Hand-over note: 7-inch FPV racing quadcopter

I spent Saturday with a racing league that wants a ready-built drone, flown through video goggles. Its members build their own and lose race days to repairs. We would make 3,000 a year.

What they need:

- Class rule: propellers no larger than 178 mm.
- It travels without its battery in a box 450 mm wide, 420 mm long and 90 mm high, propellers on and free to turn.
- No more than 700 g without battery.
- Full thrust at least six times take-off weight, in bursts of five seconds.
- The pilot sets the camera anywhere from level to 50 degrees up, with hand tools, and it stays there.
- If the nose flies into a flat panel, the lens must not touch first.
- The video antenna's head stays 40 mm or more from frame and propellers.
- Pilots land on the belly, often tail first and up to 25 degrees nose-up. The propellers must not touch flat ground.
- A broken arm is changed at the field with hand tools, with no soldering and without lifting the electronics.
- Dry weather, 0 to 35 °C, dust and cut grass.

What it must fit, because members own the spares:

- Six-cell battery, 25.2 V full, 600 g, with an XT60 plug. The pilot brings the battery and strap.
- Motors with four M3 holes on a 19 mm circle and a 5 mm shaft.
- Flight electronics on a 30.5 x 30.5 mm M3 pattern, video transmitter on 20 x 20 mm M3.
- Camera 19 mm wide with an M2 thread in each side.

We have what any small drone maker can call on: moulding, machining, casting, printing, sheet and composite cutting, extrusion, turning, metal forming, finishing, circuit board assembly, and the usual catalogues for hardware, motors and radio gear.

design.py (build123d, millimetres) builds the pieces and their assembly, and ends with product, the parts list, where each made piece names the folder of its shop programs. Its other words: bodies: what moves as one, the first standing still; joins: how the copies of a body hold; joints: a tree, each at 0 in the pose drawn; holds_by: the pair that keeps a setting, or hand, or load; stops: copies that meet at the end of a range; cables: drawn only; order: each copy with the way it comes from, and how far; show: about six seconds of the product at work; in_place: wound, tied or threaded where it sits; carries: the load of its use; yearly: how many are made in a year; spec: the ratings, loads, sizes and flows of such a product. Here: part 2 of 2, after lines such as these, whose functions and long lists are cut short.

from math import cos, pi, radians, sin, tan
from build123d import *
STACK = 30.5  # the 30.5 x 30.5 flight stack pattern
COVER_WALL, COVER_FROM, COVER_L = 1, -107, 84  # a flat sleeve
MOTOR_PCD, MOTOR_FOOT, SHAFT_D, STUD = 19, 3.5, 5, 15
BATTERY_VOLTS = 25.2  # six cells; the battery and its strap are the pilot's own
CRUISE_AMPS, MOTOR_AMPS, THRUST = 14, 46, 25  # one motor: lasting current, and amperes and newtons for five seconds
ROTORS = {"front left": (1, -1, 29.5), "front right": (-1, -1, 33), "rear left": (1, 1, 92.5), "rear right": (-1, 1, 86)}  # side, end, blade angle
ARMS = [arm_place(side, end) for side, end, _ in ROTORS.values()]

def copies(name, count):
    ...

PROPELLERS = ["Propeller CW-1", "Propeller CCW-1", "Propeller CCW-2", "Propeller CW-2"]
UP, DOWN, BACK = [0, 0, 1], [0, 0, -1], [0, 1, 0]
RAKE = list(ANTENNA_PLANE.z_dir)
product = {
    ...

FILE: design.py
    "order": [
        {"put": ["Base plate-1"]},
        {"put": copies("Arm", 4), "from": UP, "travel": 20},
        {"group": "clamp", "steps": [{"put": ["Clamp plate-1"]}, {"put": copies("Press nut", 8), "from": UP, "travel": 10}]},
        {"put": ["@clamp"], "from": UP, "travel": 20},
        {"put": copies("Arm screw", 4) + copies("Root screw", 4), "from": DOWN, "travel": 25},
        {"put": copies("Short standoff", 4), "from": UP, "travel": 20},
        {"put": ["Nose guard-1", "Tail guard-1"], "from": DOWN, "travel": 15},
        {"put": copies("Guard screw", 4), "from": DOWN, "travel": 20},
        {"put": copies("Long standoff", 4), "from": UP, "travel": 30},
        {"put": copies("Stack screw", 4), "from": DOWN, "travel": 35},
        {"put": [c for name in ("base", "windings", "bell", "shaft") for c in copies(f"Motor {name}", 4)], "from": UP, "travel": 30},
        {"put": copies("Motor screw", 16), "from": DOWN, "travel": 20},
        # Each cover is threaded over its motor's three leads while their ends are still free, then laid on its tape
        *[{"put": [cover], "path": [[0, 0, 25], list(-COVER_L * at.x_axis.direction)]} for cover, at in zip(copies("Wire cover", 4), ARMS)],
        {"group": "power", "steps": [{"put": ["Speed controller-1"]}, {"put": copies("Grommet", 4), "from": UP, "travel": 10},  # folded through their holes
                                     {"put": ["Capacitor-1"], "from": UP, "travel": 15}]},
        {"put": ["@power"], "from": UP, "travel": 30},
        {"put": ["Battery plug-1"], "from": UP, "travel": 40},
        {"put": ["Cable tie-1"], "in_place": "tied"},
        {"group": "control", "steps": [{"put": ["Flight controller-1"]}, {"put": copies("Grommet", 8)[4:], "from": DOWN, "travel": 10}]},
        {"put": ["@control"], "from": UP, "travel": 25},
        {"put": copies("Stack nut", 4), "from": UP, "travel": 15},
        {"put": ["Receiver-1", *copies("Spacer", 4)], "from": UP, "travel": 30},
        {"put": ["Transmitter boards-1", "Transmitter heat sink-1", "Transmitter shield-1"], "from": UP, "travel": 30},
        {"put": copies("Transmitter screw", 4), "from": DOWN, "travel": 20},
        {"put": ["Antenna holder-1"], "from": UP, "travel": 25},
        {"put": ["Antenna-1"], "from": RAKE, "travel": 25},
        {"group": "nose", "steps": [{"put": ["Camera case-1", "Camera lens-1"]},
                                    *[{"put": [f"{name}-{k}"], "from": [way, 0, 0], "travel": 15} for k, way in ((1, 1), (2, -1)) for name in ("Side plate", "Camera washer", "Camera screw")]]},
        {"put": ["@nose"], "from": UP, "travel": 35},
        {"put": ["Top plate-1"], "from": UP, "travel": 20},
        {"put": copies("Top screw", 8), "from": UP, "travel": 20},
        {"put": PROPELLERS, "from": UP, "travel": 25},
        {"put": copies("Propeller nut", 4), "from": UP, "travel": 15},
    ],
    "carries": [{"on": ["Top plate-1"], "newtons": 55}],  # a 600 g battery at full thrust
    "spec": {
        "size": [None, None, 80], "grams": 610, "volts": BATTERY_VOLTS, "watts": round(4 * BATTERY_VOLTS * MOTOR_AMPS),
        "mates": [["Base plate-1", f"holes {STACK}"], ["Arm-1", f"PCD {MOTOR_PCD}"]],
        "loads": [{"on": "Motor base-1", "newtons": THRUST, "way": UP}],  # the four arms are alike
    },
    "show": [
        {"move": {"tilt": -30}, "seconds": 0.8},
        {"move": {"tilt": 20}, "seconds": 0.8},
        {"move": {"tilt": 0}, "seconds": 0.4},
        {"move": {f"{name} motor": 2160 for name in ROTORS}, "seconds": 4, "steady": True},
    ],
}
